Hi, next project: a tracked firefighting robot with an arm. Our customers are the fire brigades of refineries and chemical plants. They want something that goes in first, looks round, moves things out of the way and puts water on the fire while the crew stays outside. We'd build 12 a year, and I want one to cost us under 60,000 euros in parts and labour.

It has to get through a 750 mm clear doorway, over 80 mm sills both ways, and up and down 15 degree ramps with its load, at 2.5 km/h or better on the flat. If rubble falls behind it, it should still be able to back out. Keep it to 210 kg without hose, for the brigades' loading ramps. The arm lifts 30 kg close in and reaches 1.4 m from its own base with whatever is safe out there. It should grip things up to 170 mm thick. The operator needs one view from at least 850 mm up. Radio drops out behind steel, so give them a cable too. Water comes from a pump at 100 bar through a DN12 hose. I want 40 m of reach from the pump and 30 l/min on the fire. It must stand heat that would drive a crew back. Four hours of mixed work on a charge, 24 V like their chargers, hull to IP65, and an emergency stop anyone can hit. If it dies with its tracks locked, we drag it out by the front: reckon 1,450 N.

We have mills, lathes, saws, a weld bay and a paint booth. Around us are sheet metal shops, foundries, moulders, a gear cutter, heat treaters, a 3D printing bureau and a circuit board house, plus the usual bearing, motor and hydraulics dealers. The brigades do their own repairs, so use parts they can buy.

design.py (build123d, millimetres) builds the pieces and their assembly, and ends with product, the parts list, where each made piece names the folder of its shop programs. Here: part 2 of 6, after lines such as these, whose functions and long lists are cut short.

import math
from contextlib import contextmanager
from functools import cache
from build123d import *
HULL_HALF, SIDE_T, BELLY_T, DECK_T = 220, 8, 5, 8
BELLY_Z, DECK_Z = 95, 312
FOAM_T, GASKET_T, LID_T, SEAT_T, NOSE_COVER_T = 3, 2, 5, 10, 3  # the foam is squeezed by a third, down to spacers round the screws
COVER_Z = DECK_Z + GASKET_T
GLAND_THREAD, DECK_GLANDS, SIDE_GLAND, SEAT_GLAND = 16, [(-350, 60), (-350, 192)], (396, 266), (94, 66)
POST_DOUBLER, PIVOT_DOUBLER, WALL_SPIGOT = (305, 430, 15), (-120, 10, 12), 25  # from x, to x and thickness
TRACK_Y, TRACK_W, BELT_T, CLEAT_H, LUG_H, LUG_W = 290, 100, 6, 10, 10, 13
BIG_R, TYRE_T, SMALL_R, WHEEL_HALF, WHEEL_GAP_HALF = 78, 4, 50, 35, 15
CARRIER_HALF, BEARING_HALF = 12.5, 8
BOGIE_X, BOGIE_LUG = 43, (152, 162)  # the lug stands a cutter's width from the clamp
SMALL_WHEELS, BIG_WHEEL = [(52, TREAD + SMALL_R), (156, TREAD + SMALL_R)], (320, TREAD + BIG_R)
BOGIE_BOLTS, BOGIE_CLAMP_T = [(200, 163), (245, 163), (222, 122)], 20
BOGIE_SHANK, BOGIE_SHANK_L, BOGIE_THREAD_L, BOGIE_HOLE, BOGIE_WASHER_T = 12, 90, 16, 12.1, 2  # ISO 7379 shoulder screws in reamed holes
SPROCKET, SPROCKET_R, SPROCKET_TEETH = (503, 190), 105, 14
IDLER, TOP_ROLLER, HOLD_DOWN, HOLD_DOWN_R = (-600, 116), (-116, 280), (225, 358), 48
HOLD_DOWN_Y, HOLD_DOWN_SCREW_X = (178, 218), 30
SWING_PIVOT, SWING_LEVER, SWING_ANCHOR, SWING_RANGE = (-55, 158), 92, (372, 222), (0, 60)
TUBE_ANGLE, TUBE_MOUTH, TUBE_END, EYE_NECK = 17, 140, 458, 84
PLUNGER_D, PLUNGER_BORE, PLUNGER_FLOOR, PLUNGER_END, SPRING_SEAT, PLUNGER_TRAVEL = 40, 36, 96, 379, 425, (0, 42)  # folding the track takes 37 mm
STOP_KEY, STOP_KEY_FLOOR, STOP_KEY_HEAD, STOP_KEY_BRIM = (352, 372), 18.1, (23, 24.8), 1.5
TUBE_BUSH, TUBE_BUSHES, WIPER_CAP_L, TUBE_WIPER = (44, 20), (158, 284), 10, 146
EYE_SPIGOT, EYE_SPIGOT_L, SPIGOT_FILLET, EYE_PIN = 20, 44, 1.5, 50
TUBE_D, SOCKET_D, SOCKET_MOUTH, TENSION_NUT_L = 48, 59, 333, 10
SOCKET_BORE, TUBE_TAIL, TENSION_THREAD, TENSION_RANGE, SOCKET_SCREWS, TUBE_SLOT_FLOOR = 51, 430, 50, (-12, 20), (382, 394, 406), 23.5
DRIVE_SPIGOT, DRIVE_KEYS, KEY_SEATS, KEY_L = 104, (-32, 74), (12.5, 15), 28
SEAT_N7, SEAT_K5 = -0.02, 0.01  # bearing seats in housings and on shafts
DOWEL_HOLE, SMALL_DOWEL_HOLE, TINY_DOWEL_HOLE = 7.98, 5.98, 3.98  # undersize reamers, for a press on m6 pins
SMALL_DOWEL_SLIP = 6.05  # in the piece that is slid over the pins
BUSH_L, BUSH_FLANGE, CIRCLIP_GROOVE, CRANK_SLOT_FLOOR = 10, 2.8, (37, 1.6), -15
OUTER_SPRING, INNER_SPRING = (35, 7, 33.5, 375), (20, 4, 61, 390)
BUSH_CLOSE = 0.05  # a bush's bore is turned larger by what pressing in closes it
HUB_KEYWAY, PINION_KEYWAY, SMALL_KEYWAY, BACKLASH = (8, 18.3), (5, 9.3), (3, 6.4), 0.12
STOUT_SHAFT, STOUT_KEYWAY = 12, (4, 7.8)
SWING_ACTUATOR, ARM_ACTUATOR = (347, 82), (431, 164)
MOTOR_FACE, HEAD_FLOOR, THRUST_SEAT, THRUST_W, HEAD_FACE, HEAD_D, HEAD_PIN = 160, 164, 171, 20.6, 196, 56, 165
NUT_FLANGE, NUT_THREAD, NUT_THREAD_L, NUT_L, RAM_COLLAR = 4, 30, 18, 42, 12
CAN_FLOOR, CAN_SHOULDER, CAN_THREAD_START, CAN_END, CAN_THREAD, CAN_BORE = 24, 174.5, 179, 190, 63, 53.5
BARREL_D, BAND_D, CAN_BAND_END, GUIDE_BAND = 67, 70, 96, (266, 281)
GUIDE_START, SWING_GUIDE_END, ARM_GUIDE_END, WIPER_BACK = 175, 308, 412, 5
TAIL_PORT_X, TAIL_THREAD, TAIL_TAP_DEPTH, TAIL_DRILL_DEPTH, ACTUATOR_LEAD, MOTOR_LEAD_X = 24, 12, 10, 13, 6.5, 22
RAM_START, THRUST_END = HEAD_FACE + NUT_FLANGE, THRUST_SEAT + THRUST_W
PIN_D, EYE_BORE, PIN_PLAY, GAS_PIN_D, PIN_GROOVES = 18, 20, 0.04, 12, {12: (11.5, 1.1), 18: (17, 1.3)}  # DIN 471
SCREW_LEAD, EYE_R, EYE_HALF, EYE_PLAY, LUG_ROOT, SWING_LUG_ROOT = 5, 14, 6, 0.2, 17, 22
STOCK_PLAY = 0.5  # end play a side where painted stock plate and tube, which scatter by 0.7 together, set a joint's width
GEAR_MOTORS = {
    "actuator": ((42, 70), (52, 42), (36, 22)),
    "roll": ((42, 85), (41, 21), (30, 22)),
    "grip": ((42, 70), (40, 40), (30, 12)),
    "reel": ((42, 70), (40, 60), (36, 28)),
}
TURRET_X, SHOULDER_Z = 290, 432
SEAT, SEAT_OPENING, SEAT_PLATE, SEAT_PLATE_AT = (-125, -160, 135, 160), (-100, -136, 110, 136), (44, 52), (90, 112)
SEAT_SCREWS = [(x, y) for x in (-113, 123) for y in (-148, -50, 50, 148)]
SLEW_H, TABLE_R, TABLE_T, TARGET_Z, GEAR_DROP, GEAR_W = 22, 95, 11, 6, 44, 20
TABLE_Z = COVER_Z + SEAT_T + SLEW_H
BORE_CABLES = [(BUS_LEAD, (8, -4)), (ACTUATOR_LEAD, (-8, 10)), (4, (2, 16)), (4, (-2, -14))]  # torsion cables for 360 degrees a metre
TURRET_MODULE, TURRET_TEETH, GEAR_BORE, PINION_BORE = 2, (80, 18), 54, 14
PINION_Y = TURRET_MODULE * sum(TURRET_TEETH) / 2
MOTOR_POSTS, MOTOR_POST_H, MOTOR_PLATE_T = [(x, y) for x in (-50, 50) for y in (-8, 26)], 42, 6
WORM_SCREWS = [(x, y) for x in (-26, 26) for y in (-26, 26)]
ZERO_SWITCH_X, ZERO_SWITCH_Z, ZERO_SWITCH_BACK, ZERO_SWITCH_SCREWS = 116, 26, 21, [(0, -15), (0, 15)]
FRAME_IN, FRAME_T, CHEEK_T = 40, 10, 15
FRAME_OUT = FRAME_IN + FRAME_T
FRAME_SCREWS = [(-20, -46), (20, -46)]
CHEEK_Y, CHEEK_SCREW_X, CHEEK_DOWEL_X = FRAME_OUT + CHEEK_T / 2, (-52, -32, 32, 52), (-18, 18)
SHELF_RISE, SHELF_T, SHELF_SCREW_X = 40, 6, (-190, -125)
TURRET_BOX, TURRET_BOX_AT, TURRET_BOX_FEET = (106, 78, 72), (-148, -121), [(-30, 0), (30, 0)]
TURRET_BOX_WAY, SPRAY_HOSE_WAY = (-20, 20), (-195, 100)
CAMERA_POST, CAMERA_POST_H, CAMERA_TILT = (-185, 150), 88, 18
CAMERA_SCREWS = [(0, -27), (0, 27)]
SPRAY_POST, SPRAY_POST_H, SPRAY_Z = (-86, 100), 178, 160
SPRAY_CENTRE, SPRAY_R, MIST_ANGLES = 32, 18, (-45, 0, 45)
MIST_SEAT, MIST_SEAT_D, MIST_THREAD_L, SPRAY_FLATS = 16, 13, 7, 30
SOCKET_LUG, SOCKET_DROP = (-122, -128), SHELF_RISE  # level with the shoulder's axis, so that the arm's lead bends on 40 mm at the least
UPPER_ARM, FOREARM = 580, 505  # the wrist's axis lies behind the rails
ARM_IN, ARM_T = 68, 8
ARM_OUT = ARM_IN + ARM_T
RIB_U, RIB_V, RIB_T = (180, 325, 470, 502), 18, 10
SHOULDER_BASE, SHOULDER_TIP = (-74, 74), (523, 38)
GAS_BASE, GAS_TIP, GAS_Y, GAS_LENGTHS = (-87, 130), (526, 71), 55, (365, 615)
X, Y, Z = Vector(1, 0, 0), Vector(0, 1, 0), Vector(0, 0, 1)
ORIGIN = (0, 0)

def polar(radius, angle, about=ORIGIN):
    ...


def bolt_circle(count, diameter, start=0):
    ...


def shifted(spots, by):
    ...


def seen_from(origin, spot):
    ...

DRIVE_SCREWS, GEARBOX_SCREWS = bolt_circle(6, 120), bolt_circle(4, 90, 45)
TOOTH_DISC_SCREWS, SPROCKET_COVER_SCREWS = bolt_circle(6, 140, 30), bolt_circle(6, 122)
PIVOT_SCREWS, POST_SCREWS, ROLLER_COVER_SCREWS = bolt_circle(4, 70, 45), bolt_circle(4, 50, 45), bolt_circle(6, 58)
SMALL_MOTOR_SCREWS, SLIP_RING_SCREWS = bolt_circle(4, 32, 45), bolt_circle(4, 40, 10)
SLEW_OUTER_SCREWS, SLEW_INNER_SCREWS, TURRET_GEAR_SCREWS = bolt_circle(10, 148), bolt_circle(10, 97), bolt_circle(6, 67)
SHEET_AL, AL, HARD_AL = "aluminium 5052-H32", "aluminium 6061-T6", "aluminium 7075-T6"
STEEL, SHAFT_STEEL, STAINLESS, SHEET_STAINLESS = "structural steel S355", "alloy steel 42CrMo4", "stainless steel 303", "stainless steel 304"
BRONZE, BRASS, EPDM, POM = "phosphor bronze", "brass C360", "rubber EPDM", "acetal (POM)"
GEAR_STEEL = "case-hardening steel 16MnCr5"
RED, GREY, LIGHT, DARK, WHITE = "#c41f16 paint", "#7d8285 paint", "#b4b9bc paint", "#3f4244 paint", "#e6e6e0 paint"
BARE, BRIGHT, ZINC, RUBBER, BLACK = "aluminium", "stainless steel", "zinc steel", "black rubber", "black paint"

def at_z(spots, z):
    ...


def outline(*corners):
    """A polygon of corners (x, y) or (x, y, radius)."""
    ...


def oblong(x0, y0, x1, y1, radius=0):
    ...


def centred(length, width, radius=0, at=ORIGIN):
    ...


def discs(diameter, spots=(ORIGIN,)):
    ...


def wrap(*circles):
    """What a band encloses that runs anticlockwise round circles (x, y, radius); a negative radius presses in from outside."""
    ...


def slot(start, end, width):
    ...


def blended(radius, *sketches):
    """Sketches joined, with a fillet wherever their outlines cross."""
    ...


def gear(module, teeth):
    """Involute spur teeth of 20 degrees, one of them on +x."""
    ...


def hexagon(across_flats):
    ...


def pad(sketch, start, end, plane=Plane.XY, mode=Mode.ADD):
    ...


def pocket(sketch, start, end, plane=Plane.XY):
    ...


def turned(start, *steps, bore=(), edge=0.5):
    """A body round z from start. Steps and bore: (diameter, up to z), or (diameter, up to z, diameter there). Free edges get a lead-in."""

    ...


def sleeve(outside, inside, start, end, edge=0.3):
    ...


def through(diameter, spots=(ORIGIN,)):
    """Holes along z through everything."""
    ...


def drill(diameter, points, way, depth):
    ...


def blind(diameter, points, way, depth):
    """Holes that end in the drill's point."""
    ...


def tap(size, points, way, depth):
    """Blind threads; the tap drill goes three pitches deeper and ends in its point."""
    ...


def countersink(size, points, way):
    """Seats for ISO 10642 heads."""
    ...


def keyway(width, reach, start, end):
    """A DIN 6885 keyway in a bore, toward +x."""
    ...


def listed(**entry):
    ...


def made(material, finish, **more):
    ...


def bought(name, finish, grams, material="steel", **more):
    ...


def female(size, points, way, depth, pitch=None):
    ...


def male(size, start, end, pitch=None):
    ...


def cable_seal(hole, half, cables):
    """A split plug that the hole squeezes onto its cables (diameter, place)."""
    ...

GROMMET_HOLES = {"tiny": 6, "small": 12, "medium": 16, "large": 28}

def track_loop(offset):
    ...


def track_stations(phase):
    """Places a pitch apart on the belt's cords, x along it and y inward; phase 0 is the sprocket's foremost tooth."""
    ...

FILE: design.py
@bought("endless corded rubber track belt, 100 wide, with a 6 mm steel rod in each cross cleat, guide lugs, and steel clips between the sprocket windows",
        "#74513a rubber", 5700, "rubber")
def make_track():
    with BuildPart() as part:
        half, face = TRACK_W / 2, BELT_T / 2
        pad(track_loop(BELT_T), -half, half)
        pocket(track_loop(0), -half, half)
        cleat = outline((-9, 0), (-5.5, -face - CLEAT_H), (5.5, -face - CLEAT_H), (9, 0))
        lug = outline((-9, 1), (9, 1), (5, face + LUG_H), (-5, face + LUG_H))
        pad(Sketch([place * cleat.face() for place in track_stations(0.5)]), -half, half)
        lugs = Sketch([place * lug.face() for place in track_stations(0.5)])
        pad(lugs, -half, LUG_W - half)
        pad(lugs, half - LUG_W, half)
        pocket(Sketch([place * centred(26, 14).face() for place in track_stations(0)]), -12, 12)
    return part.part


def wheel_seats(spots):
    """N7 seats for 3202 bearings, each with a shoulder and a DIN 472 groove."""
    through(30, spots)
    drill(35 + SEAT_N7, at_z(spots, CARRIER_HALF), -Z, CARRIER_HALF + BEARING_HALF)
    drill(CIRCLIP_GROOVE[0], at_z(spots, BEARING_HALF), Z, CIRCLIP_GROOVE[1])


@made(AL, GREY)
def make_bogie():
    with BuildPart() as part:
        beam = wrap((*SMALL_WHEELS[0], 26), (225, SMALL_WHEELS[0][1], 26), (*BIG_WHEEL, 27), (274, 132, -14),
                    (248, 164, 13), (196, 164, 13), (173, 124, -9), (*BOGIE_LUG, 11), (112, 114, -22))
        pad(beam, -CARRIER_HALF, CARRIER_HALF)
        wheel_seats([*SMALL_WHEELS, BIG_WHEEL])
        through(BOGIE_HOLE, BOGIE_BOLTS)
        through(11, [BOGIE_LUG])
    return part.part


def bogie_tee(foot):
    return outline((182, 178, 5), (182, 148, 5), (209, 136, 12), (209, foot, 10), (236, foot, 10), (236, 134, 12), (262, 156, 5), (262, 178, 5))


@made(AL, GREY)
def make_bogie_bracket():
    with BuildPart() as part:
        half = (TRACK_Y - CARRIER_HALF - HULL_HALF) / 2
        pad(bogie_tee(106), -half, half)
        through(BOGIE_HOLE, BOGIE_BOLTS)
    return part.part


@made(AL, LIGHT)
def make_bogie_clamp():
    with BuildPart() as part:
        pad(bogie_tee(68), -BOGIE_CLAMP_T / 2, BOGIE_CLAMP_T / 2)
        through(10, BOGIE_BOLTS)
    return part.part


@bought("shoulder screw ISO 7379 12 f9 x 90, M10, class 12.9, zinc flake", ZINC, 105, threads=male(10, -BOGIE_SHANK_L - BOGIE_THREAD_L, -BOGIE_SHANK_L))
def make_bogie_screw():  # its shoulder keeps the bogie from turning on the hull
    with BuildPart() as part:
        turned(-BOGIE_SHANK_L - BOGIE_THREAD_L, (10, -BOGIE_SHANK_L), (BOGIE_SHANK - 0.04, 0), (18, 9))
        pocket(hexagon(6), 4, 9)
    return part.part


@bought("small washer ISO 7092 12, 13 x 20 x 2, 300 HV, zinc flake", ZINC, 3)
def make_bogie_washer():  # it keeps the screw's shoulder short of the clamp
    return bearing_ring(20, 13, 0, BOGIE_WASHER_T)


def wheel_disc(radius, hole, circle, count):
    with BuildPart() as part:
        turned(BEARING_HALF, (21, WHEEL_GAP_HALF), (2 * radius, WHEEL_HALF), bore=[(15, WHEEL_HALF - 7), (2 * radius - 12, WHEEL_HALF)])
        through(hole, bolt_circle(count, circle, 15))
    return part.part


@made(AL, LIGHT)
def make_big_wheel():
    return wheel_disc(BIG_R - TYRE_T, 34, 90, 5)


@made(AL, GREY)
def make_small_wheel():
    return wheel_disc(SMALL_R, 19, 64, 8)


@made("rubber NR", RUBBER)
def make_tyre():
    with BuildPart() as part:
        sleeve(2 * BIG_R, 2 * (BIG_R - TYRE_T), WHEEL_GAP_HALF, WHEEL_HALF, edge=0)
    return part.part


HUB_FACE = WHEEL_HALF - 7


@made(STAINLESS, BRIGHT, threads=male(12, -HUB_FACE - 15, 3 - HUB_FACE))
def make_wheel_axle():
    with BuildPart() as part:
        turned(-HUB_FACE - 15, (12, 3 - HUB_FACE), (9.4, 7 - HUB_FACE), (14.98, HUB_FACE), (36, HUB_FACE + 4), (22, HUB_FACE + 9))
        for way in (-1, 1):
            pocket(centred(30, 10, at=(0, way * 13.5)), HUB_FACE + 4, HUB_FACE + 9)
    return part.part


@bought("serrated flange lock nut M12, class 8, zinc plated, DIN 6923", ZINC, 22, threads=female(12, [(0, 0, 0)], Z, 12))
def make_axle_nut():
    with BuildPart() as part:
        pad(discs(26), 0, 2)
        pad(hexagon(18), 2, 12)
        through(12)
    return part.part


def bearing_ring(outside, inside, start, end):
    with BuildPart() as part:
        sleeve(outside, inside, start, end)
    return part.part


B3202, B6206, B6810 = "double-row angular ball bearing 3202-2RS 15 x 35 x 16", "ball bearing 6206-2RS 30 x 62 x 16", "ball bearing 6810-2RS 50 x 65 x 7"


@bought(B3202, "steel", 42)
def make_bearing_3202_outer():
    return bearing_ring(35, 22.1, -BEARING_HALF, BEARING_HALF)


@bought(B3202, "steel", 24)
def make_bearing_3202_inner():
    return bearing_ring(22, 15, -BEARING_HALF, BEARING_HALF)


@bought(B6206, "steel", 130)
def make_bearing_6206_outer():
    return bearing_ring(62, 42.1, 0, 16)


@bought(B6206, "steel", 70)
def make_bearing_6206_inner():
    return bearing_ring(42, 30, 0, 16)


@bought(B6810, "steel", 30)
def make_bearing_6810_outer():
    return bearing_ring(65, 56.1, 0, 7)


@bought(B6810, "steel", 22)
def make_bearing_6810_inner():
    return bearing_ring(56, 50, 0, 7)


@bought("bore circlip DIN 472 35 x 1.5, groove 37 x 1.6", "blackened spring steel", 3.3, "spring steel", flexible=True)
def make_bore_circlip():
    outer, lug, back, hole, gap = CIRCLIP_GROOVE[0] / 2, 5.4, 3.4, 2.5, 6.8
    reach = outer - lug + hole
    turn = math.degrees(math.asin((gap / 2 + hole) / reach))
    with BuildPart() as part:
        with BuildSketch() as flat:
            Circle(outer + back)
            with Locations((0, -0.2 * back)):
                Circle(outer - 0.8 * back, mode=Mode.SUBTRACT)
            with Locations(Rot(0, 0, turn) * Pos(-gap / 4, -outer)):
                Rectangle(2 * hole + gap / 2, 2 * lug)
            mirror(about=Plane.YZ)
            Circle(outer, mode=Mode.INTERSECT)
            Rectangle(gap, 2 * outer, align=(Align.CENTER, Align.MAX), mode=Mode.SUBTRACT)
            fillet(flat.vertices(), 0.2 * back)
            with Locations(*[polar(reach, way * turn - 90) for way in (-1, 1)]):
                Circle(hole / 2, mode=Mode.SUBTRACT)
        extrude(amount=1.5)
    return part.part


def shaft_circlip(groove, thickness, lug, back, hole, gap):
    inner, across = groove / 2, gap / 2 + hole
    with BuildPart() as part:
        with BuildSketch() as flat:
            with Locations((0, 0.2 * back)):
                Circle(inner + 0.8 * back)
            with Locations(*[(way * across, -0.6 * inner) for way in (-1, 1)]):
                Rectangle(2 * hole, inner + lug, align=(Align.CENTER, Align.MAX))
            Circle(inner + lug, mode=Mode.INTERSECT)
            Circle(inner, mode=Mode.SUBTRACT)
            Rectangle(gap, inner + 2 * lug, align=(Align.CENTER, Align.MAX), mode=Mode.SUBTRACT)
            fillet(flat.vertices(), 0.15 * back)
            with Locations(*[(way * across, -math.sqrt((inner + lug - hole) ** 2 - across**2)) for way in (-1, 1)]):
                Circle(hole / 2, mode=Mode.SUBTRACT)
        extrude(amount=thickness)
    return part.part


@bought("shaft circlip DIN 471 12 x 1, groove 11.5 x 1.1", "blackened spring steel", 0.5, "spring steel", flexible=True)
def make_gas_circlip():
    return shaft_circlip(groove=11.5, thickness=1, lug=3.3, back=1.8, hole=1.7, gap=3.3)


@bought("shaft circlip DIN 471 18 x 1.2, groove 17 x 1.3", "blackened spring steel", 1.2, "spring steel", flexible=True)
def make_pin_circlip():
    return shaft_circlip(groove=17, thickness=1.2, lug=3.9, back=2.4, hole=2, gap=3.6)


@bought("spiral retaining ring without lugs for a 50 mm shaft, DIN 471 groove 47 x 2.15", "blackened spring steel", 11, "spring steel", flexible=True)
def make_roll_circlip():  # two turns of flat wire, 58 across while they are wound over the shaft
    with BuildPart() as part:
        turn = discs(55) - discs(47)
        pad(turn - oblong(0, 3, 30, 6), 0, 0.95)
        pad(turn & oblong(0, -3, 30, 3), 0, 2)
        pad(turn - oblong(0, -6, 30, -3), 1.05, 2)
    return part.part


# Final drive
DRIVE_BEARINGS, DRIVE_SEAL, DRIVE_FLANGE_T, GEARBOX_FLANGE = (-SIDE_T, 32), 50, 10, -SIDE_T - 8
TOOTH_DISC = (TRACK_Y - HULL_HALF - 10, TRACK_Y - HULL_HALF + 10)
SHAFT_END, DRUM_FACE, END_WASHER_T, SLEEVE_RING = 90, 114, 4, 54
# Each rod of the belt lies on the toothed disc, and with its two lugs on a rim at either side; between them the drums clear the front wheel
DRUM_D, RIM_D, RIM_WEB_T = 180, 2 * (SPROCKET_R - LUG_H), 6
INNER_RIM, OUTER_RIM = (TRACK_Y - HULL_HALF + way * (TRACK_W / 2 - LUG_W) for way in (-1, 1))


@made(AL, GREY)
def make_drive_housing():
    with BuildPart() as part:
        turned(-SIDE_T, (DRIVE_SPIGOT, 0), (136, DRIVE_FLANGE_T), (78, 58), bore=[(62 + SEAT_N7, DRIVE_BEARINGS[0] + 16), (55, DRIVE_BEARINGS[1]), (62 + SEAT_N7, 58)])
        through(9, DRIVE_SCREWS)
        through(6, GEARBOX_SCREWS)
    return part.part


@made(SHAFT_STEEL, "blackened steel")
def make_drive_shaft():
    with BuildPart() as part:
        turned(-50, (24.98, -12), (38, DRIVE_BEARINGS[0]), (30 + SEAT_K5, DRIVE_SEAL - 2), (30 + SEAT_K5, DRIVE_SEAL, 29.98), (29.98, SHAFT_END))
        for z, radius in zip(DRIVE_KEYS, KEY_SEATS):
            pocket(slot((0, z - KEY_L / 2 + 4), (0, z + KEY_L / 2 - 4), 8), radius - 4, radius + 1, Plane.YZ)
        tap(10, [(0, 0, SHAFT_END)], -Z, 18)
    return part.part


@bought("parallel key DIN 6885 A 8 x 7 x 28", "steel", 11)
def make_drive_key():
    with BuildPart() as part:
        pad(slot((0, 4 - KEY_L / 2), (0, KEY_L / 2 - 4), 8), -4, 3, Plane.YZ)
    return part.part


@made(STAINLESS, BRIGHT)
def make_bearing_spacer():
    return bearing_ring(38, 30.2, DRIVE_BEARINGS[0] + 16, DRIVE_BEARINGS[1])


@bought("rotary shaft seal 40 x 62 x 7, type AS, nbr", RUBBER, 27, "rubber")
def make_shaft_seal():
    shaft, height, width = 20, 11, 7
    case = [(shaft + r * height, z * width) for r, z in ((0.93, 0), (1, 0.1), (1, 0.9), (0.93, 1), (0.76, 1), (0.72, 0.95), (0.72, 0.28))]
    lip = [(0.3, 0.28), (0.25, 0.42), (0.3, 0.56), (0.3, 0.76), (0.36, 0.8), (0.36, 0.88), (0.3, 0.95), (0.23, 0.95), (0, 0.72), (0.205, 0.28), (0.22, 0)]
    dust_lip = [(0.25, 0.02), (0.25, 0.2), (0, 0.1), (0, 0.04)]
    with BuildPart() as part:
        with BuildSketch(Plane.XZ):
            for start, shares in ((case, lip), ([], dust_lip)):
                Polygon(*start, *[(shaft + r * width, z * width) for r, z in shares], align=None)
            with Locations((shaft + 0.34 * width, 0.66 * width)):
                Circle(0.07 * width)  # garter spring
        revolve(axis=Axis.Z)
    return part.part


@made("stainless steel 420", BRIGHT)
def make_seal_sleeve():  # the lip runs on it, hardened and ground
    with BuildPart() as part:
        turned(DRIVE_BEARINGS[1] + 16, (40, TOOTH_DISC[0]), bore=[(30.05, SLEEVE_RING - 1.4), (33.2, SLEEVE_RING + 1.4), (30.05, TOOTH_DISC[0])], edge=0.6)
    return part.part


@listed(bought="ORING 30x2")
def make_sleeve_ring():
    return o_ring(30, 2)


@made(AL, "#5f6467 paint")
def make_sprocket_drum():
    with BuildPart() as part:
        turned(TOOTH_DISC[0], (70, TOOTH_DISC[1]), (DRUM_D, OUTER_RIM), (RIM_D, DRUM_FACE), bore=[(30, SHAFT_END + 0.5), (108, DRUM_FACE)])
        keyway(*HUB_KEYWAY, TOOTH_DISC[0], DRUM_FACE)
        tap(8, at_z(TOOTH_DISC_SCREWS, TOOTH_DISC[1]), Z, 17)
        tap(5, at_z(SPROCKET_COVER_SCREWS, DRUM_FACE), -Z, 11)
    return part.part


@made(AL, "#5f6467 paint")
def make_sprocket_rim():
    with BuildPart() as part:
        web = TOOTH_DISC[0] - RIM_WEB_T
        turned(INNER_RIM - 10, (RIM_D, INNER_RIM), (DRUM_D, TOOTH_DISC[0]), bore=[(DRUM_D - 7, web), (118, TOOTH_DISC[0])])
        through(9, TOOTH_DISC_SCREWS)
        countersink(8, at_z(TOOTH_DISC_SCREWS, web), Z)
    return part.part


@made(HARD_AL, "#3f4244 anodised")
def make_sprocket():
    with BuildPart() as part:
        pad(discs(2 * SPROCKET_R), *TOOTH_DISC)
        tooth = outline((SPROCKET_R - 3, -12), (SPROCKET_R + 11, -5, 2), (SPROCKET_R + 11, 5, 2), (SPROCKET_R - 3, 12))
        pad(Sketch([Rot(0, 0, 360 * k / SPROCKET_TEETH) * tooth.face() for k in range(SPROCKET_TEETH)]), *TOOTH_DISC)
        through(70.3)
        through(9, TOOTH_DISC_SCREWS)
        through(30, bolt_circle(6, 140))
    return part.part


@made(SHEET_AL, "#6d7275 paint")
def make_sprocket_cover():
    with BuildPart() as part:
        pad(discs(142), 0, 3)
        through(5.5, SPROCKET_COVER_SCREWS)
    return part.part


@made(STAINLESS, BRIGHT)
def make_end_washer():
    return bearing_ring(44, 10.5, 0, END_WASHER_T)


TRACTION = "brushless motor 24 V 450 W 3300 rpm with planetary gearbox 45:1, spring brake and encoder"


@bought(TRACTION, "steel", 1900)
def make_traction_gear_case():
    with BuildPart() as part:
        turned(-92, (78, GEARBOX_FLANGE), (103, -SIDE_T), bore=[(20, -86), (64, -24), (50.1, -SIDE_T)])
        through(6.6, GEARBOX_SCREWS)
    return part.part


@bought(TRACTION, "steel", 900)
def make_traction_planet_carrier():
    with BuildPart() as part:
        turned(-85.8, (63, -24.2), (50, -13), bore=[(14.1, -60), (0, -52), (25, -13)])
        keyway(8, 15.8, -52, -13)
    return part.part


@bought(TRACTION, BLACK, 1900)
def make_traction_stator():
    with BuildPart() as part:
        turned(-172, (78, -92), bore=[(14.1, -166), (45, -98), (14.1, -92)])
    return part.part


@bought(TRACTION, "steel", 700)
def make_traction_rotor():
    with BuildPart() as part:
        turned(-208, (14, -165), (44, -99), (14, -61))
    return part.part


@bought(TRACTION, ZINC, 550)
def make_traction_brake():
    return bearing_ring(74, 14.2, -198, -172)


@bought(TRACTION, "black plastic", 60, "PA6")
def make_traction_encoder():
    with BuildPart() as part:
        turned(-212, (48, -198), bore=[(0, -209), (14.2, -198)])
    return part.part


# Track swing
CRANK_FACE = TRACK_Y - HULL_HALF + CARRIER_HALF + 3
TUBE_ON_CRANK = Pos(*seen_from(SWING_PIVOT, IDLER)) * Rot(0, 0, TUBE_ANGLE)


@made(HARD_AL, "#6d7275 anodised")
def make_swing_pivot():
    with BuildPart() as part:
        turned(1 - SIDE_T, (WALL_SPIGOT, 0), (90, 10), (46, CRANK_FACE - 2 * CARRIER_HALF - 6), (24.92, CRANK_FACE))
        through(9, PIVOT_SCREWS)
        tap(10, [(0, 0, CRANK_FACE)], -Z, 18)
    return part.part


@made(AL, GREY)
def make_pivot_cap():
    with BuildPart() as part:
        turned(0, (52, 17), (52, 20, 46), bore=[(10.5, 6), (17, 20)])
    return part.part


def greased_bore(diameter):
    """A bush's bore, with a groove that is packed with grease."""
    return [(diameter + BUSH_CLOSE, 2.5), (diameter + 1.6, 5.5), (diameter + BUSH_CLOSE, BUSH_L)]


@made(BRONZE, "bronze")
def make_pivot_bush():
    with BuildPart() as part:
        turned(-BUSH_FLANGE, (42, 0), (32.08, BUSH_L), bore=greased_bore(25))
    return part.part


@made(STEEL, GREY)
def make_swing_crank():
    with BuildPart() as part:
        roller = seen_from(SWING_PIVOT, TOP_ROLLER)
        web = wrap((0, 0, 28), (0, SWING_LEVER, 16), (*roller, 27))
        pad(blended(9, web, TUBE_ON_CRANK * oblong(TUBE_END, -25, TUBE_END + 60, 25)), -CARRIER_HALF, CARRIER_HALF)
        pocket(centred(70, 2 * (EYE_HALF + EYE_PLAY), 5.5, (SWING_LEVER + 15, 0)), CRANK_SLOT_FLOOR, 30, Plane.YZ)
        wheel_seats([roller])
        through(32)
        through(PIN_D, [(0, SWING_LEVER)])
    return part.part


TUBE_START, NUT_START = TUBE_MOUTH + WIPER_CAP_L, SOCKET_MOUTH - TENSION_NUT_L
TUBE_THREAD = (NUT_START - TENSION_RANGE[1] - 1, SOCKET_MOUTH - TENSION_RANGE[0] + 1)
TUBE_SLOT = (SOCKET_SCREWS[0] - TENSION_RANGE[1] - 2.5, SOCKET_SCREWS[-1] - TENSION_RANGE[0] + 2.5)
PLUNGER_SLOT = (STOP_KEY[0] - PLUNGER_TRAVEL[1], STOP_KEY[1] - PLUNGER_TRAVEL[0])


def key_seat(start, end, width, brim=0):
    return slot((0, start + width / 2), (0, end - width / 2), width + 2 * brim)


@made(STEEL, GREY)
def make_tube_socket():
    """Its floor is MAG welded to the crank's stub, with a fillet all round; its bore is greased."""
    with BuildPart() as part:
        turned(SOCKET_MOUTH, (SOCKET_D, TUBE_END), bore=[(SOCKET_BORE, TUBE_TAIL + TENSION_RANGE[1]), (0, TUBE_END)])
        drill(5, [(0, SOCKET_D / 2, z) for z in SOCKET_SCREWS], -Y, 8)
    return part.part


@made(HARD_AL, "#6d7275 anodised", threads=male(TENSION_THREAD, *TUBE_THREAD, 1.5))
def make_swing_tube():
    """With plunger, springs and keys it is a closed cartridge, packed with grease. The socket covers the keys, and its three screws clock and lock the tube."""
    with BuildPart() as part:
        relief, tail = TENSION_THREAD - 2.2, SOCKET_BORE - 0.1
        turned(TUBE_START, (TUBE_D, TUBE_THREAD[0]), (TENSION_THREAD, TUBE_THREAD[1]), (relief, TUBE_THREAD[1] + 3), (relief, TUBE_THREAD[1] + 4.5, tail), (tail, TUBE_TAIL),
               bore=[(TUBE_BUSH[0], TUBE_BUSHES[1] + TUBE_BUSH[1]), (PLUNGER_D + 1, SPRING_SEAT), (0, TUBE_TAIL)], edge=0.3)
        pocket(key_seat(*STOP_KEY, 8.05), -SOCKET_D / 2, SOCKET_D / 2, Plane.YZ)
        for way in (-1, 1):
            pocket(key_seat(*STOP_KEY, 8, STOP_KEY_BRIM + 0.1), way * STOP_KEY_HEAD[0], way * SOCKET_D / 2, Plane.YZ)
        pocket(key_seat(*TUBE_SLOT, 5.2), -SOCKET_D / 2, -TUBE_SLOT_FLOOR, Plane.XZ)
    return part.part


@made(STAINLESS, "#7d8285 steel", threads=female(TENSION_THREAD, [(0, 0, NUT_START)], Z, TENSION_NUT_L, 1.5))
def make_tension_nut():
    with BuildPart() as part:
        sleeve(SOCKET_D + 2, TENSION_THREAD, NUT_START, SOCKET_MOUTH, edge=0.5)
        for way in (X, Y, -X, -Y):
            blind(5, [way * (SOCKET_D / 2 + 1) + Z * (NUT_START + TENSION_NUT_L / 2)], -way, 3)  # for a pin spanner
    return part.part


@made(HARD_AL, "#6d7275 anodised")
def make_wiper_cap():
    with BuildPart() as part:
        bore = PLUNGER_D + 0.3
        turned(TUBE_MOUTH, (TUBE_D - 4, TUBE_MOUTH + 5, TUBE_D), (TUBE_D, TUBE_START), (TUBE_BUSH[0] + 0.07, TUBE_BUSHES[0]),
               bore=[(bore, TUBE_WIPER - 1.4), (PLUNGER_D + 3.2, TUBE_WIPER + 1.4), (bore, TUBE_BUSHES[0])], edge=0.6)
    return part.part


@listed(bought="ORING 40x2")
def make_plunger_wiper():
    return o_ring(PLUNGER_D, 2)


@bought("wrapped plain bush 40 x 44 x 20, PTFE lined", "bronze", 42, "bronze")
def make_plunger_bush():
    return bearing_ring(TUBE_BUSH[0] + 0.06, PLUNGER_D + 0.02, 0, TUBE_BUSH[1])


@made(SHAFT_STEEL, "steel")
def make_stop_key():  # its head keeps it off the spring
    with BuildPart() as part:
        pad(key_seat(*STOP_KEY, 8, -0.02), STOP_KEY_FLOOR, STOP_KEY_HEAD[0], Plane.YZ)
        pad(key_seat(*STOP_KEY, 8, STOP_KEY_BRIM), *STOP_KEY_HEAD, Plane.YZ)
    return part.part


@made(SHAFT_STEEL, "chrome")
def make_plunger():
    with BuildPart() as part:
        turned(EYE_NECK - EYE_SPIGOT_L, (EYE_SPIGOT - 0.04, EYE_NECK), (PLUNGER_D - 0.06, PLUNGER_END), bore=[(0, PLUNGER_FLOOR), (PLUNGER_BORE, PLUNGER_END)])
        shoulder = part.edges().filter_by(GeomType.CIRCLE).filter_by_position(Axis.Z, EYE_NECK - 0.1, EYE_NECK + 0.1)
        fillet(shoulder.sort_by(SortBy.RADIUS)[0], SPIGOT_FILLET)
        drill(6.1, [(0, -EYE_SPIGOT / 2, EYE_PIN)], Y, EYE_SPIGOT)
        pocket(key_seat(*PLUNGER_SLOT, 8.15), -PLUNGER_D / 2, PLUNGER_D / 2, Plane.YZ)
    return part.part


def track_spring(outside, wire):
    with BuildPart() as part:
        sleeve(outside, outside - 2 * wire, 0, SPRING_SEAT - PLUNGER_FLOOR, edge=0)
    return part.part


@made("spring steel", "blackened steel")
def make_tension_spring():
    return track_spring(*OUTER_SPRING[:2])


@made("spring steel", "blackened steel")
def make_inner_spring():  # wound the other way
    return track_spring(*INNER_SPRING[:2])


@made(AL, GREY)
def make_idler_eye():
    with BuildPart() as part:
        pad(blended(12, discs(54), oblong(0, -16, EYE_NECK, 16)), -CARRIER_HALF, CARRIER_HALF)
        wheel_seats([ORIGIN])
        blind(EYE_SPIGOT, [(EYE_NECK, 0, 0)], -X, EYE_SPIGOT_L + 2)
        chamfer(part.edges().filter_by(GeomType.CIRCLE).sort_by(Axis.X)[-1], SPIGOT_FILLET)
        through(SMALL_DOWEL_HOLE, [(EYE_PIN, 0)])
    return part.part

@made(SHAFT_STEEL, DARK)
def make_actuator_post():
    with BuildPart() as part:
        eye = TRACK_Y - HULL_HALF
        groove = eye + EYE_HALF + EYE_PLAY
        pin, (root, width) = PIN_D - PIN_PLAY, PIN_GROOVES[PIN_D]
        turned(1 - SIDE_T, (WALL_SPIGOT, 0), (66, 8), (32, eye - EYE_HALF - EYE_PLAY, 25), (pin, groove), (root, groove + width), (pin, groove + 4))
        through(9, POST_SCREWS)
    return part.part


# The ribbed roller that holds the track down; z runs outward from its bracket
ROLLER = (TRACK_Y - WHEEL_HALF - HOLD_DOWN_Y[1], TRACK_Y + WHEEL_HALF - HOLD_DOWN_Y[1])
ROLLER_RECESS = ROLLER[1] - 12


@made(AL, GREY, threads=female(20, [(0, 0, 20)], -Z, 40))
def make_roller_bracket():
    with BuildPart() as part:
        foot, half = DECK_Z - HOLD_DOWN[1], (HOLD_DOWN_Y[1] - HOLD_DOWN_Y[0]) / 2
        pad(outline((-40, foot), (40, foot), (40, foot + 22, 3), (17, foot + 22, 6), (17, 17, 16), (-17, 17, 16), (-17, foot + 22, 6), (-40, foot + 22, 3)), -half, half)
        through(20)
        drill(9, [(way * HOLD_DOWN_SCREW_X, foot, 0) for way in (-1, 1)], Y, 22)
    return part.part


@made(STAINLESS, BRIGHT, threads=male(20, -34, -4))
def make_roller_axle():
    with BuildPart() as part:
        turned(-34, (20, -4), (17.6, 0), (24.95, ROLLER_RECESS + 3), (36, ROLLER_RECESS + 9))
        through(3.5, bolt_circle(2, 30))
    return part.part


@made(AL, GREY)
def make_roller_spacer():
    return bearing_ring(34, 25.2, 0, ROLLER[0] - 3)


@made(AL, GREY)
def make_ribbed_roller():
    with BuildPart() as part:
        turned(ROLLER[0], (2 * HOLD_DOWN_R, ROLLER[1]), bore=[(32, ROLLER_RECESS), (45, ROLLER[1])])
        through(24, bolt_circle(10, 2 * HOLD_DOWN_R + 10))
        tap(4, at_z(ROLLER_COVER_SCREWS, ROLLER[1]), -Z, 9)
    return part.part


@made(SHEET_AL, GREY)
def make_roller_cover():
    with BuildPart() as part:
        pad(discs(72), 0, 3)
        through(4.5, ROLLER_COVER_SCREWS)
    return part.part


# ---------------------------------------------------------------- screw actuators; z runs from the tail eye to the ram's, the pins lie along y
def eye_lug(centre, root):
    tip = centre + math.copysign(EYE_R, centre - root)
    (low, high), half = sorted((root, tip)), EYE_R + 0.5
    pad(discs(2 * EYE_R) & centred(2 * half, 2 * EYE_HALF), low, high)
    pocket(oblong(-half, low, half, high) - outline((-half, root), (half, root), (half, tip, EYE_R), (-half, tip, EYE_R)), -EYE_HALF, EYE_HALF, Plane.XZ)
    drill(EYE_BORE, [(0, -EYE_HALF, centre)], Y, 2 * EYE_HALF)


TAIL_PORTS = [(way * TAIL_PORT_X, 0, LUG_ROOT) for way in (1, -1)]  # the lead's gland above, the vent below
CAN_RING = CAN_THREAD_START - 1.4


@made(HARD_AL, BARE, threads=male(CAN_THREAD, CAN_THREAD_START, CAN_END, 1.5) + female(TAIL_THREAD, TAIL_PORTS, Z, CAN_FLOOR - LUG_ROOT, 1.5))
def make_motor_can():
    """It slides over motor and head, while the motor's own lead runs straight out through its tail; a dowel keeps the two in line."""
    with BuildPart() as part:
        turned(LUG_ROOT, (BAND_D, CAN_BAND_END), (BARREL_D, CAN_SHOULDER), (CAN_THREAD, CAN_RING - 1.4), (CAN_THREAD - 3, CAN_THREAD_START), (CAN_THREAD, CAN_END),
               bore=[(0, CAN_FLOOR), (CAN_BORE, MOTOR_FACE), (HEAD_D, CAN_END)], edge=0.3)
        eye_lug(0, LUG_ROOT)
        drill(TAIL_THREAD, TAIL_PORTS, Z, TAIL_TAP_DEPTH)
        blind(TAIL_THREAD - 1.5, TAIL_PORTS, Z, TAIL_DRILL_DEPTH)
        drill(TINY_DOWEL_HOLE, [(-BARREL_D / 2, 0, HEAD_PIN)], X, 8)
    return part.part


@listed(bought="ORING 60x2")
def make_can_ring():
    return o_ring(60, 2)


@made(HARD_AL, BARE)
def make_actuator_head():
    with BuildPart() as part:
        turned(MOTOR_FACE, (HEAD_D - 0.06, CAN_END), bore=[(22.1, HEAD_FLOOR), (42, THRUST_SEAT), (47 + SEAT_N7, CAN_END)], edge=0.3)
        through(4.5, SMALL_MOTOR_SCREWS)
        countersink(4, at_z(SMALL_MOTOR_SCREWS, HEAD_FLOOR), -Z)
        pocket(centred(5, 4.1, at=(-HEAD_D / 2, 0)), MOTOR_FACE, CAN_END)  # for the can's dowel, and the air
    return part.part


@made(HARD_AL, BARE)
def make_thrust_ring():  # the guide screws onto the can and clamps ring, bearing and head
    with BuildPart() as part:
        turned(THRUST_END, (61, HEAD_FACE), bore=[(41, THRUST_END + 0.6), (29, HEAD_FACE)], edge=0.3)
        through(3, bolt_circle(2, 51))
    return part.part


def ram_guide(outside, bore, ram, stroke):
    stop, end = RAM_START + RAM_COLLAR + stroke, outside[-1][1]
    air_way = [(55, HEAD_FACE + 1)] if bore < 55 else []
    with BuildPart() as part:
        turned(GUIDE_START, *outside, bore=[(CAN_THREAD + 0.2, CAN_THREAD_START), (CAN_THREAD, CAN_END + 1), (CAN_THREAD - 1.5, HEAD_FACE), *air_way, (bore, stop),
                                            (ram, end - WIPER_BACK - 1.4), (ram + 3.2, end - WIPER_BACK + 1.4), (ram, end)], edge=0.6)
        sleeve(bore, ram, stop, stop + 1, edge=0)
        for side in (-1, 1):
            blind(4, [(0, side * BARREL_D / 2, RAM_START)], Y * -side, 2)  # for a pin spanner
    return part.part


GUIDE_THREAD = female(CAN_THREAD, [(0, 0, CAN_THREAD_START)], Z, CAN_END + 1 - CAN_THREAD_START, 1.5)
RAM_THREAD = female(NUT_THREAD, [(0, 0, RAM_START)], Z, NUT_THREAD_L + 3, 1.5)


@made(AL, BARE, threads=GUIDE_THREAD)
def make_swing_guide():
    return ram_guide([(BARREL_D, GUIDE_BAND[0]), (BAND_D, GUIDE_BAND[1]), (63, SWING_GUIDE_END)], 58, 55, SWING_ACTUATOR[1])


@made(AL, BARE, threads=GUIDE_THREAD)
def make_arm_guide():
    return ram_guide([(BARREL_D, HEAD_FACE + 8), (BARREL_D, HEAD_FACE + 24, 46), (46, ARM_GUIDE_END)], 40, 36, ARM_ACTUATOR[1])


def ram(collar, outside, hollow, closed, stroke):
    root = outside[-1][1]
    with BuildPart() as part:
        turned(RAM_START, (collar, RAM_START + RAM_COLLAR), *outside,
               bore=[(NUT_THREAD, RAM_START + NUT_THREAD_L + 3), (NUT_THREAD - 1.5, HEAD_FACE + NUT_L + 1), (hollow, HEAD_FACE + NUT_L + stroke + 1), (0, root)])
        eye_lug(closed, root)
    return part.part


@made(HARD_AL, BARE, threads=RAM_THREAD)
def make_swing_ram():
    return ram(57.7, [(54.85, SWING_GUIDE_END + 1), (30, SWING_ACTUATOR[0] - SWING_LUG_ROOT)], 17, *SWING_ACTUATOR)


@made(SHAFT_STEEL, "chrome", threads=RAM_THREAD)
def make_arm_ram():
    return ram(39.7, [(35.88, ARM_ACTUATOR[0] - LUG_ROOT)], 25, *ARM_ACTUATOR)


def o_ring(bore, cord):
    with BuildPart() as part:
        Torus((bore + cord) / 2, cord / 2)
    return part.part


@listed(bought="ORING 55x2")
def make_swing_wiper():
    return o_ring(55, 2)


@listed(bought="ORING 36x2")
def make_arm_wiper():
    return o_ring(36, 2)


def lead_screw(stroke):
    with BuildPart() as part:
        end = HEAD_FACE + NUT_L + stroke
        turned(HEAD_FLOOR + 0.5, (20, THRUST_END), (26, HEAD_FACE - 1), (16, end), bore=[(STOUT_SHAFT, MOTOR_FACE + 21), (0, end)], edge=0.3)
        keyway(*STOUT_KEYWAY, MOTOR_FACE, MOTOR_FACE + 20)
    return part.part


def lead_nut():
    with BuildPart() as part:
        turned(HEAD_FACE, (34, RAM_START), (NUT_THREAD, RAM_START + NUT_THREAD_L), (28, HEAD_FACE + NUT_L), bore=[(16, HEAD_FACE + NUT_L)])
    return part.part


def lead_screw_threads(stroke):
    return male(20, HEAD_FLOOR + 0.5, THRUST_SEAT + 1, 1) + male(16, HEAD_FACE - 1, HEAD_FACE + NUT_L + stroke, SCREW_LEAD)


SWING_SCREW = "ball screw 16 x 5 with threaded round nut and machined end, 13.5 kN dynamic, greased for life, stroke 82"
ARM_SCREW = "ball screw 16 x 5 with threaded round nut and machined end, 13.5 kN dynamic, greased for life, stroke 164"
NUT_THREADS = male(NUT_THREAD, RAM_START, RAM_START + NUT_THREAD_L, 1.5) + female(16, [(0, 0, HEAD_FACE)], Z, NUT_L, SCREW_LEAD)


@bought(SWING_SCREW, "steel", 220, threads=lead_screw_threads(SWING_ACTUATOR[1]))
def make_swing_screw():
    return lead_screw(SWING_ACTUATOR[1])


@bought(SWING_SCREW, "steel", 155, threads=NUT_THREADS)
def make_swing_nut():
    return lead_nut()


@bought(ARM_SCREW, "steel", 315, threads=lead_screw_threads(ARM_ACTUATOR[1]))
def make_arm_screw():
    return lead_screw(ARM_ACTUATOR[1])


@bought(ARM_SCREW, "steel", 155, threads=NUT_THREADS)
def make_arm_nut():
    return lead_nut()


@bought("self-locking bearing nut M20 x 1", "steel", 20, threads=female(20, [(0, 0, 0)], -Z, 6, 1))
def make_lock_nut():
    return bearing_ring(32, 20, -6, 0)


B3204 = "double-row angular ball bearing 3204-2RS 20 x 47 x 20.6"  # it bears 18 kN endwise at rest


@bought(B3204, "steel", 105)
def make_bearing_3204_outer():
    return bearing_ring(47, 30.1, 0, THRUST_W)


@bought(B3204, "steel", 55)
def make_bearing_3204_inner():
    return bearing_ring(30, 20, 0, THRUST_W)


def keyed_shaft(diameter=STOUT_SHAFT, way=STOUT_KEYWAY, length=20):
    """The output of the planetary gear motors, with its DIN 6885 key."""
    width, reach = way
    with BuildPart() as part:
        turned(-15, (14, -10), (diameter, length))
        pad(oblong(0, -width / 2, reach - 0.2, width / 2), 3, length - 1)
    return part.part


# 0.21 N m at 6100 rpm through three stages at 72 %. The ball screw drives back with 0.16 N m at the motor under 15 kN, which the brake holds without power.
ACTUATOR_MOTOR = ("brushless planetary gear motor 52 mm, 24 V 135 W, 66:1, 92 rpm, 10 N m at 7 A, peak 13 N m at 9 A, "
                  "with spring brake 0.4 N m, absolute encoder and potted lead")
SMALL_MOTOR_THREADS = female(4, at_z(SMALL_MOTOR_SCREWS, 0), -Z, 10)


def motor_back(kind, section=2):
    """How far behind a gear motor's face its gearhead (0), motor (1) or encoder (2) ends."""
    return sum(length for _, length in GEAR_MOTORS[kind][: section + 1])


def gear_motor(kind, shaft=STOUT_SHAFT):
    (gearhead, _), (motor, _), (encoder, _) = GEAR_MOTORS[kind]
    with BuildPart() as part:
        turned(-motor_back(kind), (encoder, -motor_back(kind, 1)), (motor, -motor_back(kind, 0)), (gearhead, 0), (22, 2), bore=[(0, -15.2), (14.1, -9.9), (shaft + 0.1, 2)])
        drill(4, at_z(SMALL_MOTOR_SCREWS, 0), -Z, 10)
    return part.part


@bought(ACTUATOR_MOTOR, BLACK, 1000, threads=SMALL_MOTOR_THREADS)
def make_actuator_motor():
    return gear_motor("actuator")


@bought(ACTUATOR_MOTOR, "steel", 22)
def make_actuator_motor_shaft():
    return keyed_shaft()


@bought("wrapped plain bush 18 x 20 x 12, PTFE lined", "bronze", 6, "bronze")
def make_eye_bush():
    return bearing_ring(EYE_BORE + 0.04, PIN_D + 0.02, -EYE_HALF, EYE_HALF)


def clevis_pin(half, diameter=PIN_D):
    """A headed pin with a DIN 471 groove, 42 HRC and ground; 11 kN in the middle of the longest give 670 MPa."""
    shank, (root, width) = diameter - PIN_PLAY, PIN_GROOVES[diameter]
    with BuildPart() as part:
        turned(-half - 4.5, (shank, -half - 0.2 - width), (root, -half - 0.2), (shank, half), (diameter + 4, half + 2))
    return part.part


@made(SHAFT_STEEL, ZINC)
def make_crank_pin():
    return clevis_pin(CARRIER_HALF)


@made(SHAFT_STEEL, ZINC)
def make_fork_pin():
    return clevis_pin(FRAME_OUT)


@made(SHAFT_STEEL, ZINC)
def make_arm_pin():
    return clevis_pin(ARM_OUT)


@made(SHAFT_STEEL, ZINC)
def make_gas_pin():
    return clevis_pin(ARM_OUT, GAS_PIN_D)


@made(STAINLESS, BRIGHT)
def make_fork_sleeve():
    return bearing_ring(PIN_D + 5, PIN_D + 0.2, EYE_HALF + STOCK_PLAY, FRAME_IN)


@made(STAINLESS, BRIGHT)
def make_arm_sleeve():
    return bearing_ring(PIN_D + 5, PIN_D + 0.2, EYE_HALF + EYE_PLAY, ARM_IN)


# ---------------------------------------------------------------- turret
@made(AL, RED)
def make_turret_seat():
    with BuildPart() as part:
        pad(oblong(*SEAT, 14), 0, SEAT_T)
        through(126)
        through(9, SEAT_SCREWS)
        through(5.5, SLEW_OUTER_SCREWS)
        through(6, shifted(MOTOR_POSTS, (0, PINION_Y)))
        through(4, shifted(ZERO_SWITCH_SCREWS, (ZERO_SWITCH_X, 0)))
        through(GLAND_THREAD, [SEAT_GLAND])
    return part.part


@made(SHEET_AL, WHITE)
def make_seat_plate():
    with BuildPart() as part:
        pad(centred(*SEAT_PLATE, 3), 0, 1)
    return part.part


SLEW_BEARING = "sealed bolted crossed roller bearing 80 x 165 x 22, static 50.9 kN"


@bought(SLEW_BEARING, "blackened steel", 1550, threads=female(5, at_z(SLEW_OUTER_SCREWS, 0), Z, 16))
def make_slew_outer_ring():
    with BuildPart() as part:
        sleeve(165, 124.1, 0, SLEW_H)
        drill(5, at_z(SLEW_OUTER_SCREWS, 0), Z, 16)
    return part.part


@bought(SLEW_BEARING, "blackened steel", 1060)
def make_slew_inner_ring():
    with BuildPart() as part:
        sleeve(124, 80, 0, SLEW_H)
        through(5.5, SLEW_INNER_SCREWS)
        drill(9.5, at_z(SLEW_INNER_SCREWS, 0), Z, 5.4)
    return part.part


CHEEK_SCREWS, CHEEK_DOWELS = ([(x, side * CHEEK_Y) for x in row for side in (-1, 1)] for row in (CHEEK_SCREW_X, CHEEK_DOWEL_X))


@made(AL, DARK)
def make_turntable():
    with BuildPart() as part:
        turned(-GEAR_DROP - 6, (GEAR_BORE - 0.04, -GEAR_DROP), (79.97, 0), (112, 1), (2 * TABLE_R, TABLE_T), bore=[(44, TABLE_T)])
        through(5, SLEW_INNER_SCREWS)
        through(9, CHEEK_SCREWS)
        countersink(8, at_z(CHEEK_SCREWS, 1), Z)
        through(SMALL_DOWEL_HOLE, CHEEK_DOWELS)
        tap(6, at_z(TURRET_GEAR_SCREWS, -GEAR_DROP), Z, 17)
        blind(SMALL_DOWEL_HOLE, [(TABLE_R, 0, TARGET_Z)], -X, 14)  # for the steel pin that the zero switch senses
    return part.part


@bought("rubber multi-cable grommet for a 44 mm bore, cables 11, 6.5, 4 and 4 mm", RUBBER, 12, "rubber")
def make_bore_seal():
    return cable_seal(44, 4, BORE_CABLES)


@made(GEAR_STEEL, "blackened steel")
def make_turret_gear():
    with BuildPart() as part:
        pad(gear(TURRET_MODULE, TURRET_TEETH[0]), 0, GEAR_W)
        through(GEAR_BORE)
        chamfer(part.edges(Select.LAST).filter_by(GeomType.CIRCLE), 0.5)
        through(6.6, TURRET_GEAR_SCREWS)
        through(25, bolt_circle(8, 112))
    return part.part


@made(GEAR_STEEL, "blackened steel")
def make_turret_pinion():
    with BuildPart() as part:
        pad(gear(TURRET_MODULE, TURRET_TEETH[1]), 0, GEAR_W)
        through(PINION_BORE)
        keyway(*PINION_KEYWAY, 0, GEAR_W)
    return part.part


@made(AL, BARE)
def make_motor_plate():
    with BuildPart() as part:
        pad(centred(122, 72, 8), 0, MOTOR_PLATE_T)
        through(30.3)
        through(6.6, MOTOR_POSTS + WORM_SCREWS)
    return part.part


@made(AL, BARE)
def make_motor_post():
    return bearing_ring(18, 6.6, 0, MOTOR_POST_H)


TURRET_MOTOR = "self-locking worm gear motor 24 V 90 W, 240:1, 11 rpm, 36 N m, peak 60 N m, with encoder"
WORM_FACE_Z = COVER_Z - MOTOR_POST_H - MOTOR_PLATE_T
PINION_SEAT = TABLE_Z - GEAR_DROP - GEAR_W - WORM_FACE_Z


@bought(TURRET_MOTOR, GREY, 2300, "aluminium", threads=female(6, at_z(WORM_SCREWS, 0), -Z, 12))
def make_turret_motor():
    with BuildPart() as part:
        pad(centred(70, 70, 8), -78, 0)
        pad(discs(30), 0, 4)
        pad(discs(54, [(20, -50)]), 20, 160, Plane.XZ)
        drill(20.1, [(0, 0, 4)], -Z, 34.2)
        drill(6, at_z(WORM_SCREWS, 0), -Z, 12)
    return part.part


@bought(TURRET_MOTOR, "steel", 150, threads=female(6, [(0, 0, PINION_SEAT + GEAR_W - 0.5)], -Z, 14))
def make_turret_motor_shaft():
    with BuildPart() as part:
        end = PINION_SEAT + GEAR_W - 0.5
        turned(-30, (20, PINION_SEAT), (PINION_BORE, end))
        pad(oblong(0, -2.5, 9, 2.5), PINION_SEAT + 1, end - 1)
        drill(6, [(0, 0, end)], -Z, 14)
    return part.part


@bought("large washer ISO 7093 M6", ZINC, 3)
def make_pinion_washer():
    return bearing_ring(18, 6.4, 0, 1.6)


@made(AL, RED, threads=female(12, [(15, 0, ZERO_SWITCH_Z)], -X, 30, 1))
def make_switch_block():
    with BuildPart() as part:
        pad(centred(30, 44, 4), 0, 36)
        through(4.5, ZERO_SWITCH_SCREWS)
        drill(8, at_z(ZERO_SWITCH_SCREWS, 36), -Z, 14)
        drill(12, [(15, 0, ZERO_SWITCH_Z)], -X, 30)
    return part.part


@bought("inductive proximity switch M12 x 1, ferrous only, 4 mm, 24 V, IP67", "nickel", 25, "brass", threads=male(12, -19, ZERO_SWITCH_BACK, 1))
def make_zero_switch():
    with BuildPart() as part:
        turned(-19, (12, ZERO_SWITCH_BACK))
    return part.part


@bought("thin lock nut M12 x 1, nickel-plated brass", "nickel", 4, "brass", threads=female(12, [(0, 0, 0)], Z, 4, 1))
def make_switch_nut():
    with BuildPart() as part:
        pad(hexagon(17), 0, 4)
        through(12)
    return part.part


@made(AL, DARK)
def make_turret_cheek():
    """Its milled foot is dowelled and screwed to the turntable, so that no heat comes near the bearing's seat."""
    with BuildPart() as part:
        foot = TABLE_Z + TABLE_T - SHOULDER_Z
        pad(outline((-62, foot), (62, foot), (62, -36, 10), (30, 36, 30), (-30, 36, 30), (-62, -36, 10)), 0, CHEEK_T)
        through(25)
        through(9, FRAME_SCREWS)
        countersink(8, at_z(FRAME_SCREWS, CHEEK_T), -Z)
        drill(8, [(0, 36, CHEEK_T / 2)], -Y, 30)
        tap(8, [(x, foot, CHEEK_T / 2) for x in CHEEK_SCREW_X], Y, 17)
        blind(SMALL_DOWEL_SLIP, [(x, foot, CHEEK_T / 2) for x in CHEEK_DOWEL_X], Y, 16)
    return part.part


@made(AL, RED)
def make_turret_frame():
    with BuildPart() as part:
        ear_x, ear_top = GAS_BASE[0], GAS_BASE[1] + 12
        pad(outline((-215, SHELF_RISE), (-215, 16, 5), (-130, 6, 30), (-55, -62, 10), (34, -62, 8), (28, 26, 22), (-20, 32, 20), (-48, 62, 20),
                    (ear_x + 12, ear_top, 11), (ear_x - 12, ear_top, 11), (-104, SHELF_RISE, 4)), 0, FRAME_T)
        through(25)
        through(PIN_D, [SHOULDER_BASE])
        through(10, [GAS_BASE])
        through(8, FRAME_SCREWS)
        tap(6, [(x, SHELF_RISE, FRAME_T / 2) for x in SHELF_SCREW_X], -Y, 12)
    return part.part


SHELF_SCREWS = [(x, side * (FRAME_IN + FRAME_T / 2)) for x in SHELF_SCREW_X for side in (-1, 1)]


@made(AL, RED)
def make_turret_shelf():
    with BuildPart() as part:
        pad(outline((-215, -162, 10), (-94, -162, 6), (-94, -84, 4), (-110, -84, 4), (-110, 84, 4), (-58, 84, 6), (-58, 118, 6), (-150, 182, 10), (-215, 182, 10)), 0, SHELF_T)
        through(6.6, SHELF_SCREWS)
        through(5, shifted(TURRET_BOX_FEET, TURRET_BOX_AT))
        through(GROMMET_HOLES["large"], [SPRAY_HOSE_WAY, *shifted([TURRET_BOX_WAY], TURRET_BOX_AT)])  # the hose passes with its swaged end
        through(16, [CAMERA_POST])
    return part.part


def lid_screws(size):
    return [(a * (size[0] / 2 - 5), b * (size[1] / 2 - 5)) for a in (-1, 1) for b in (-1, 1)]


def open_box(size):
    """A milled box, open at the top, with M3 threads in its corners."""
    length, width, height = size
    pad(centred(length, width, 4), 0, height)
    pocket(centred(length - 8, width - 8, 13), 4, height)
    tap(3, at_z(lid_screws(size), height), -Z, 8)


@made(AL, RED)
def make_turret_box():
    with BuildPart() as part:
        open_box(TURRET_BOX)
        through(5.5, TURRET_BOX_FEET)
        through(GROMMET_HOLES["large"], [TURRET_BOX_WAY])
    return part.part


@made(SHEET_AL, RED)
def make_turret_box_lid():
    with BuildPart() as part:
        pad(centred(*TURRET_BOX[:2], 4), 0, 3)
        through(3.4, lid_screws(TURRET_BOX))
    return part.part


@bought("gel-sealed plug-in terminal block IP67, 2 poles of 57 A and 6 for signals", "#8a8f86 plastic", 90, "PA6")
def make_terminal_block():
    with BuildPart() as part:
        pad(centred(72, 14, 3), 0, 3)
        pad(centred(46, 14), 3, 30)
        through(5.5, TURRET_BOX_FEET)
    return part.part


@made(AL, RED)
def make_camera_post():
    with BuildPart() as part:
        pad(centred(40, 40, 3), 0, CAMERA_POST_H + 20)
        pocket(centred(34, 34), 0, CAMERA_POST_H + 20)
        split(bisect_by=Plane(Pos(0, 0, CAMERA_POST_H) * Rot(0, -CAMERA_TILT, 0)), keep=Keep.BOTTOM)
    return part.part


@made(AL, WHITE)
def make_camera_plate():
    with BuildPart() as part:
        pad(centred(104, 70, 6), 0, 6)
        through(6.6, CAMERA_SCREWS)
        through(8)
    return part.part


@bought("colour zoom camera 12 V 6 W in IP66 housing with sun shield and lamp", WHITE, 1300, "aluminium", threads=female(6, at_z(CAMERA_SCREWS, 0), Z, 10))
def make_turret_camera():
    with BuildPart() as part:
        pad(centred(100, 66, 4), 0, 12)
        pad(oblong(-35, 8, 35, 72, 8), -142, 52, Plane.YZ)
        pad(outline((-39, 40), (39, 40), (39, 77, 10), (-39, 77, 10)), -146, 64, Plane.YZ)
        pocket(oblong(-36, 30, 36, 74, 8), 52, 64, Plane.YZ)
        pocket(oblong(-26, 18, 26, 64, 6), 49, 52, Plane.YZ)
        pocket(oblong(-143, -36, 48, 36) - oblong(-141, -34, 48, 34), 30, 31.5)  # the lid's seam
        pad(centred(44, 74, 2, (-28, 0)), 16, 36)  # its latches
        pad(centred(24, 20, 3, (22, 0)), 77, 86)
        pad(discs(38, [(0, 102)]), 8, 52, Plane.YZ)
        pad(discs(26, [(0, 102)]), -8, 8, Plane.YZ)
        pocket(discs(32, [(0, 102)]), 49, 52, Plane.YZ)
        drill(6, at_z(CAMERA_SCREWS, 0), Z, 10)
    return part.part


@bought("camera window, toughened glass 51 x 45 x 2", "#1c2428 plastic", 11, "glass")
def make_camera_window():
    with BuildPart() as part:
        pad(oblong(-25.5, 18.5, 25.5, 63.5, 6), 49, 51, Plane.YZ)
    return part.part


@made(AL, RED, threads=female(16, [(20, 0, SPRAY_Z)], -X, 40))
def make_spray_post():
    with BuildPart() as part:
        pad(centred(40, 25), 0, SPRAY_POST_H)
        drill(16, [(20, 0, SPRAY_Z)], -X, 40)
    return part.part


MIST_WAYS = [X.rotate(Axis.Y, angle) for angle in MIST_ANGLES]  # a fan, fore and aft


@made(BRASS, "nickel", threads=male(16, -11, 12) + [thread for way in MIST_WAYS for thread in female(6, [way * MIST_SEAT + Z * SPRAY_CENTRE], -way, MIST_THREAD_L)])
def make_spray_head():
    """It is held by its flats with the fan upright, while the sealing nut is drawn against the post. The mist nozzles seal on spot faces."""
    with BuildPart() as part:
        waist, end = 7.5, 15
        turned(-11, (16, SPRAY_CENTRE - SPRAY_R + 0.5), (16, SPRAY_CENTRE - waist, 2 * SPRAY_R), (2 * SPRAY_R, SPRAY_CENTRE + waist), (2 * SPRAY_R, SPRAY_CENTRE + SPRAY_R, end),
               bore=[(9, SPRAY_CENTRE + 9), (0, SPRAY_CENTRE + SPRAY_R)])
        for side in (-1, 1):
            pocket(centred(2 * SPRAY_R, 10, at=(0, side * (SPRAY_FLATS / 2 + 5))), 0, SPRAY_CENTRE + SPRAY_R)
        for way in MIST_WAYS:
            seat = [way * MIST_SEAT + Z * SPRAY_CENTRE]
            drill(MIST_SEAT_D, seat, way, 5)
            drill(6, seat, -way, MIST_THREAD_L)
            drill(5, seat, -way, 2 * MIST_THREAD_L)
    return part.part


@bought("sealing lock nut M16 x 1.5 with a polyamide ring that seals thread and face, 250 bar", BRIGHT, 20, "stainless steel 316", threads=female(16, [(0, 0, 0)], Z, 9))
def make_sealing_nut():
    with BuildPart() as part:
        pad(hexagon(24), 0, 9)
        through(16)
    return part.part


@bought("hollow cone mist nozzle M6 with swirl insert and seal, 0.8 mm, 60 degrees, 2 l/min at 100 bar", BRIGHT, 4, STAINLESS, threads=male(6, 0, -5))
def make_mist_nozzle():
    with BuildPart() as part:
        turned(-5, (6, 0), (7, 8), bore=[(3, 6), (0.8, 8)], edge=0.3)
        pad(hexagon(8) - discs(3), 0, 4)
    return part.part


@made(AL, RED)
def make_socket_lug():
    with BuildPart() as part:
        pad(outline((-20, SOCKET_DROP), (-20, -20, 12), (20, -20, 12), (20, SOCKET_DROP)), 0, 8)
        through(20)
    return part.part


@bought("sealed circular bulkhead connector M20, 2 poles of 45 A and 6 for signals, with keyed plug", "nickel", 140, "brass", threads=male(20, -12, 0))
def make_arm_connector():
    with BuildPart() as part:
        turned(-26, (17, -12), (20, 0), (30, 8), (27, 44), (31, 60), (20, 72, 14))
    return part.part


# ---------------------------------------------------------------- arm
RIB_SCREWS = [(u, way * RIB_V) for u in RIB_U for way in (-1, 1)]
ELBOW_AT = (UPPER_ARM, 0)
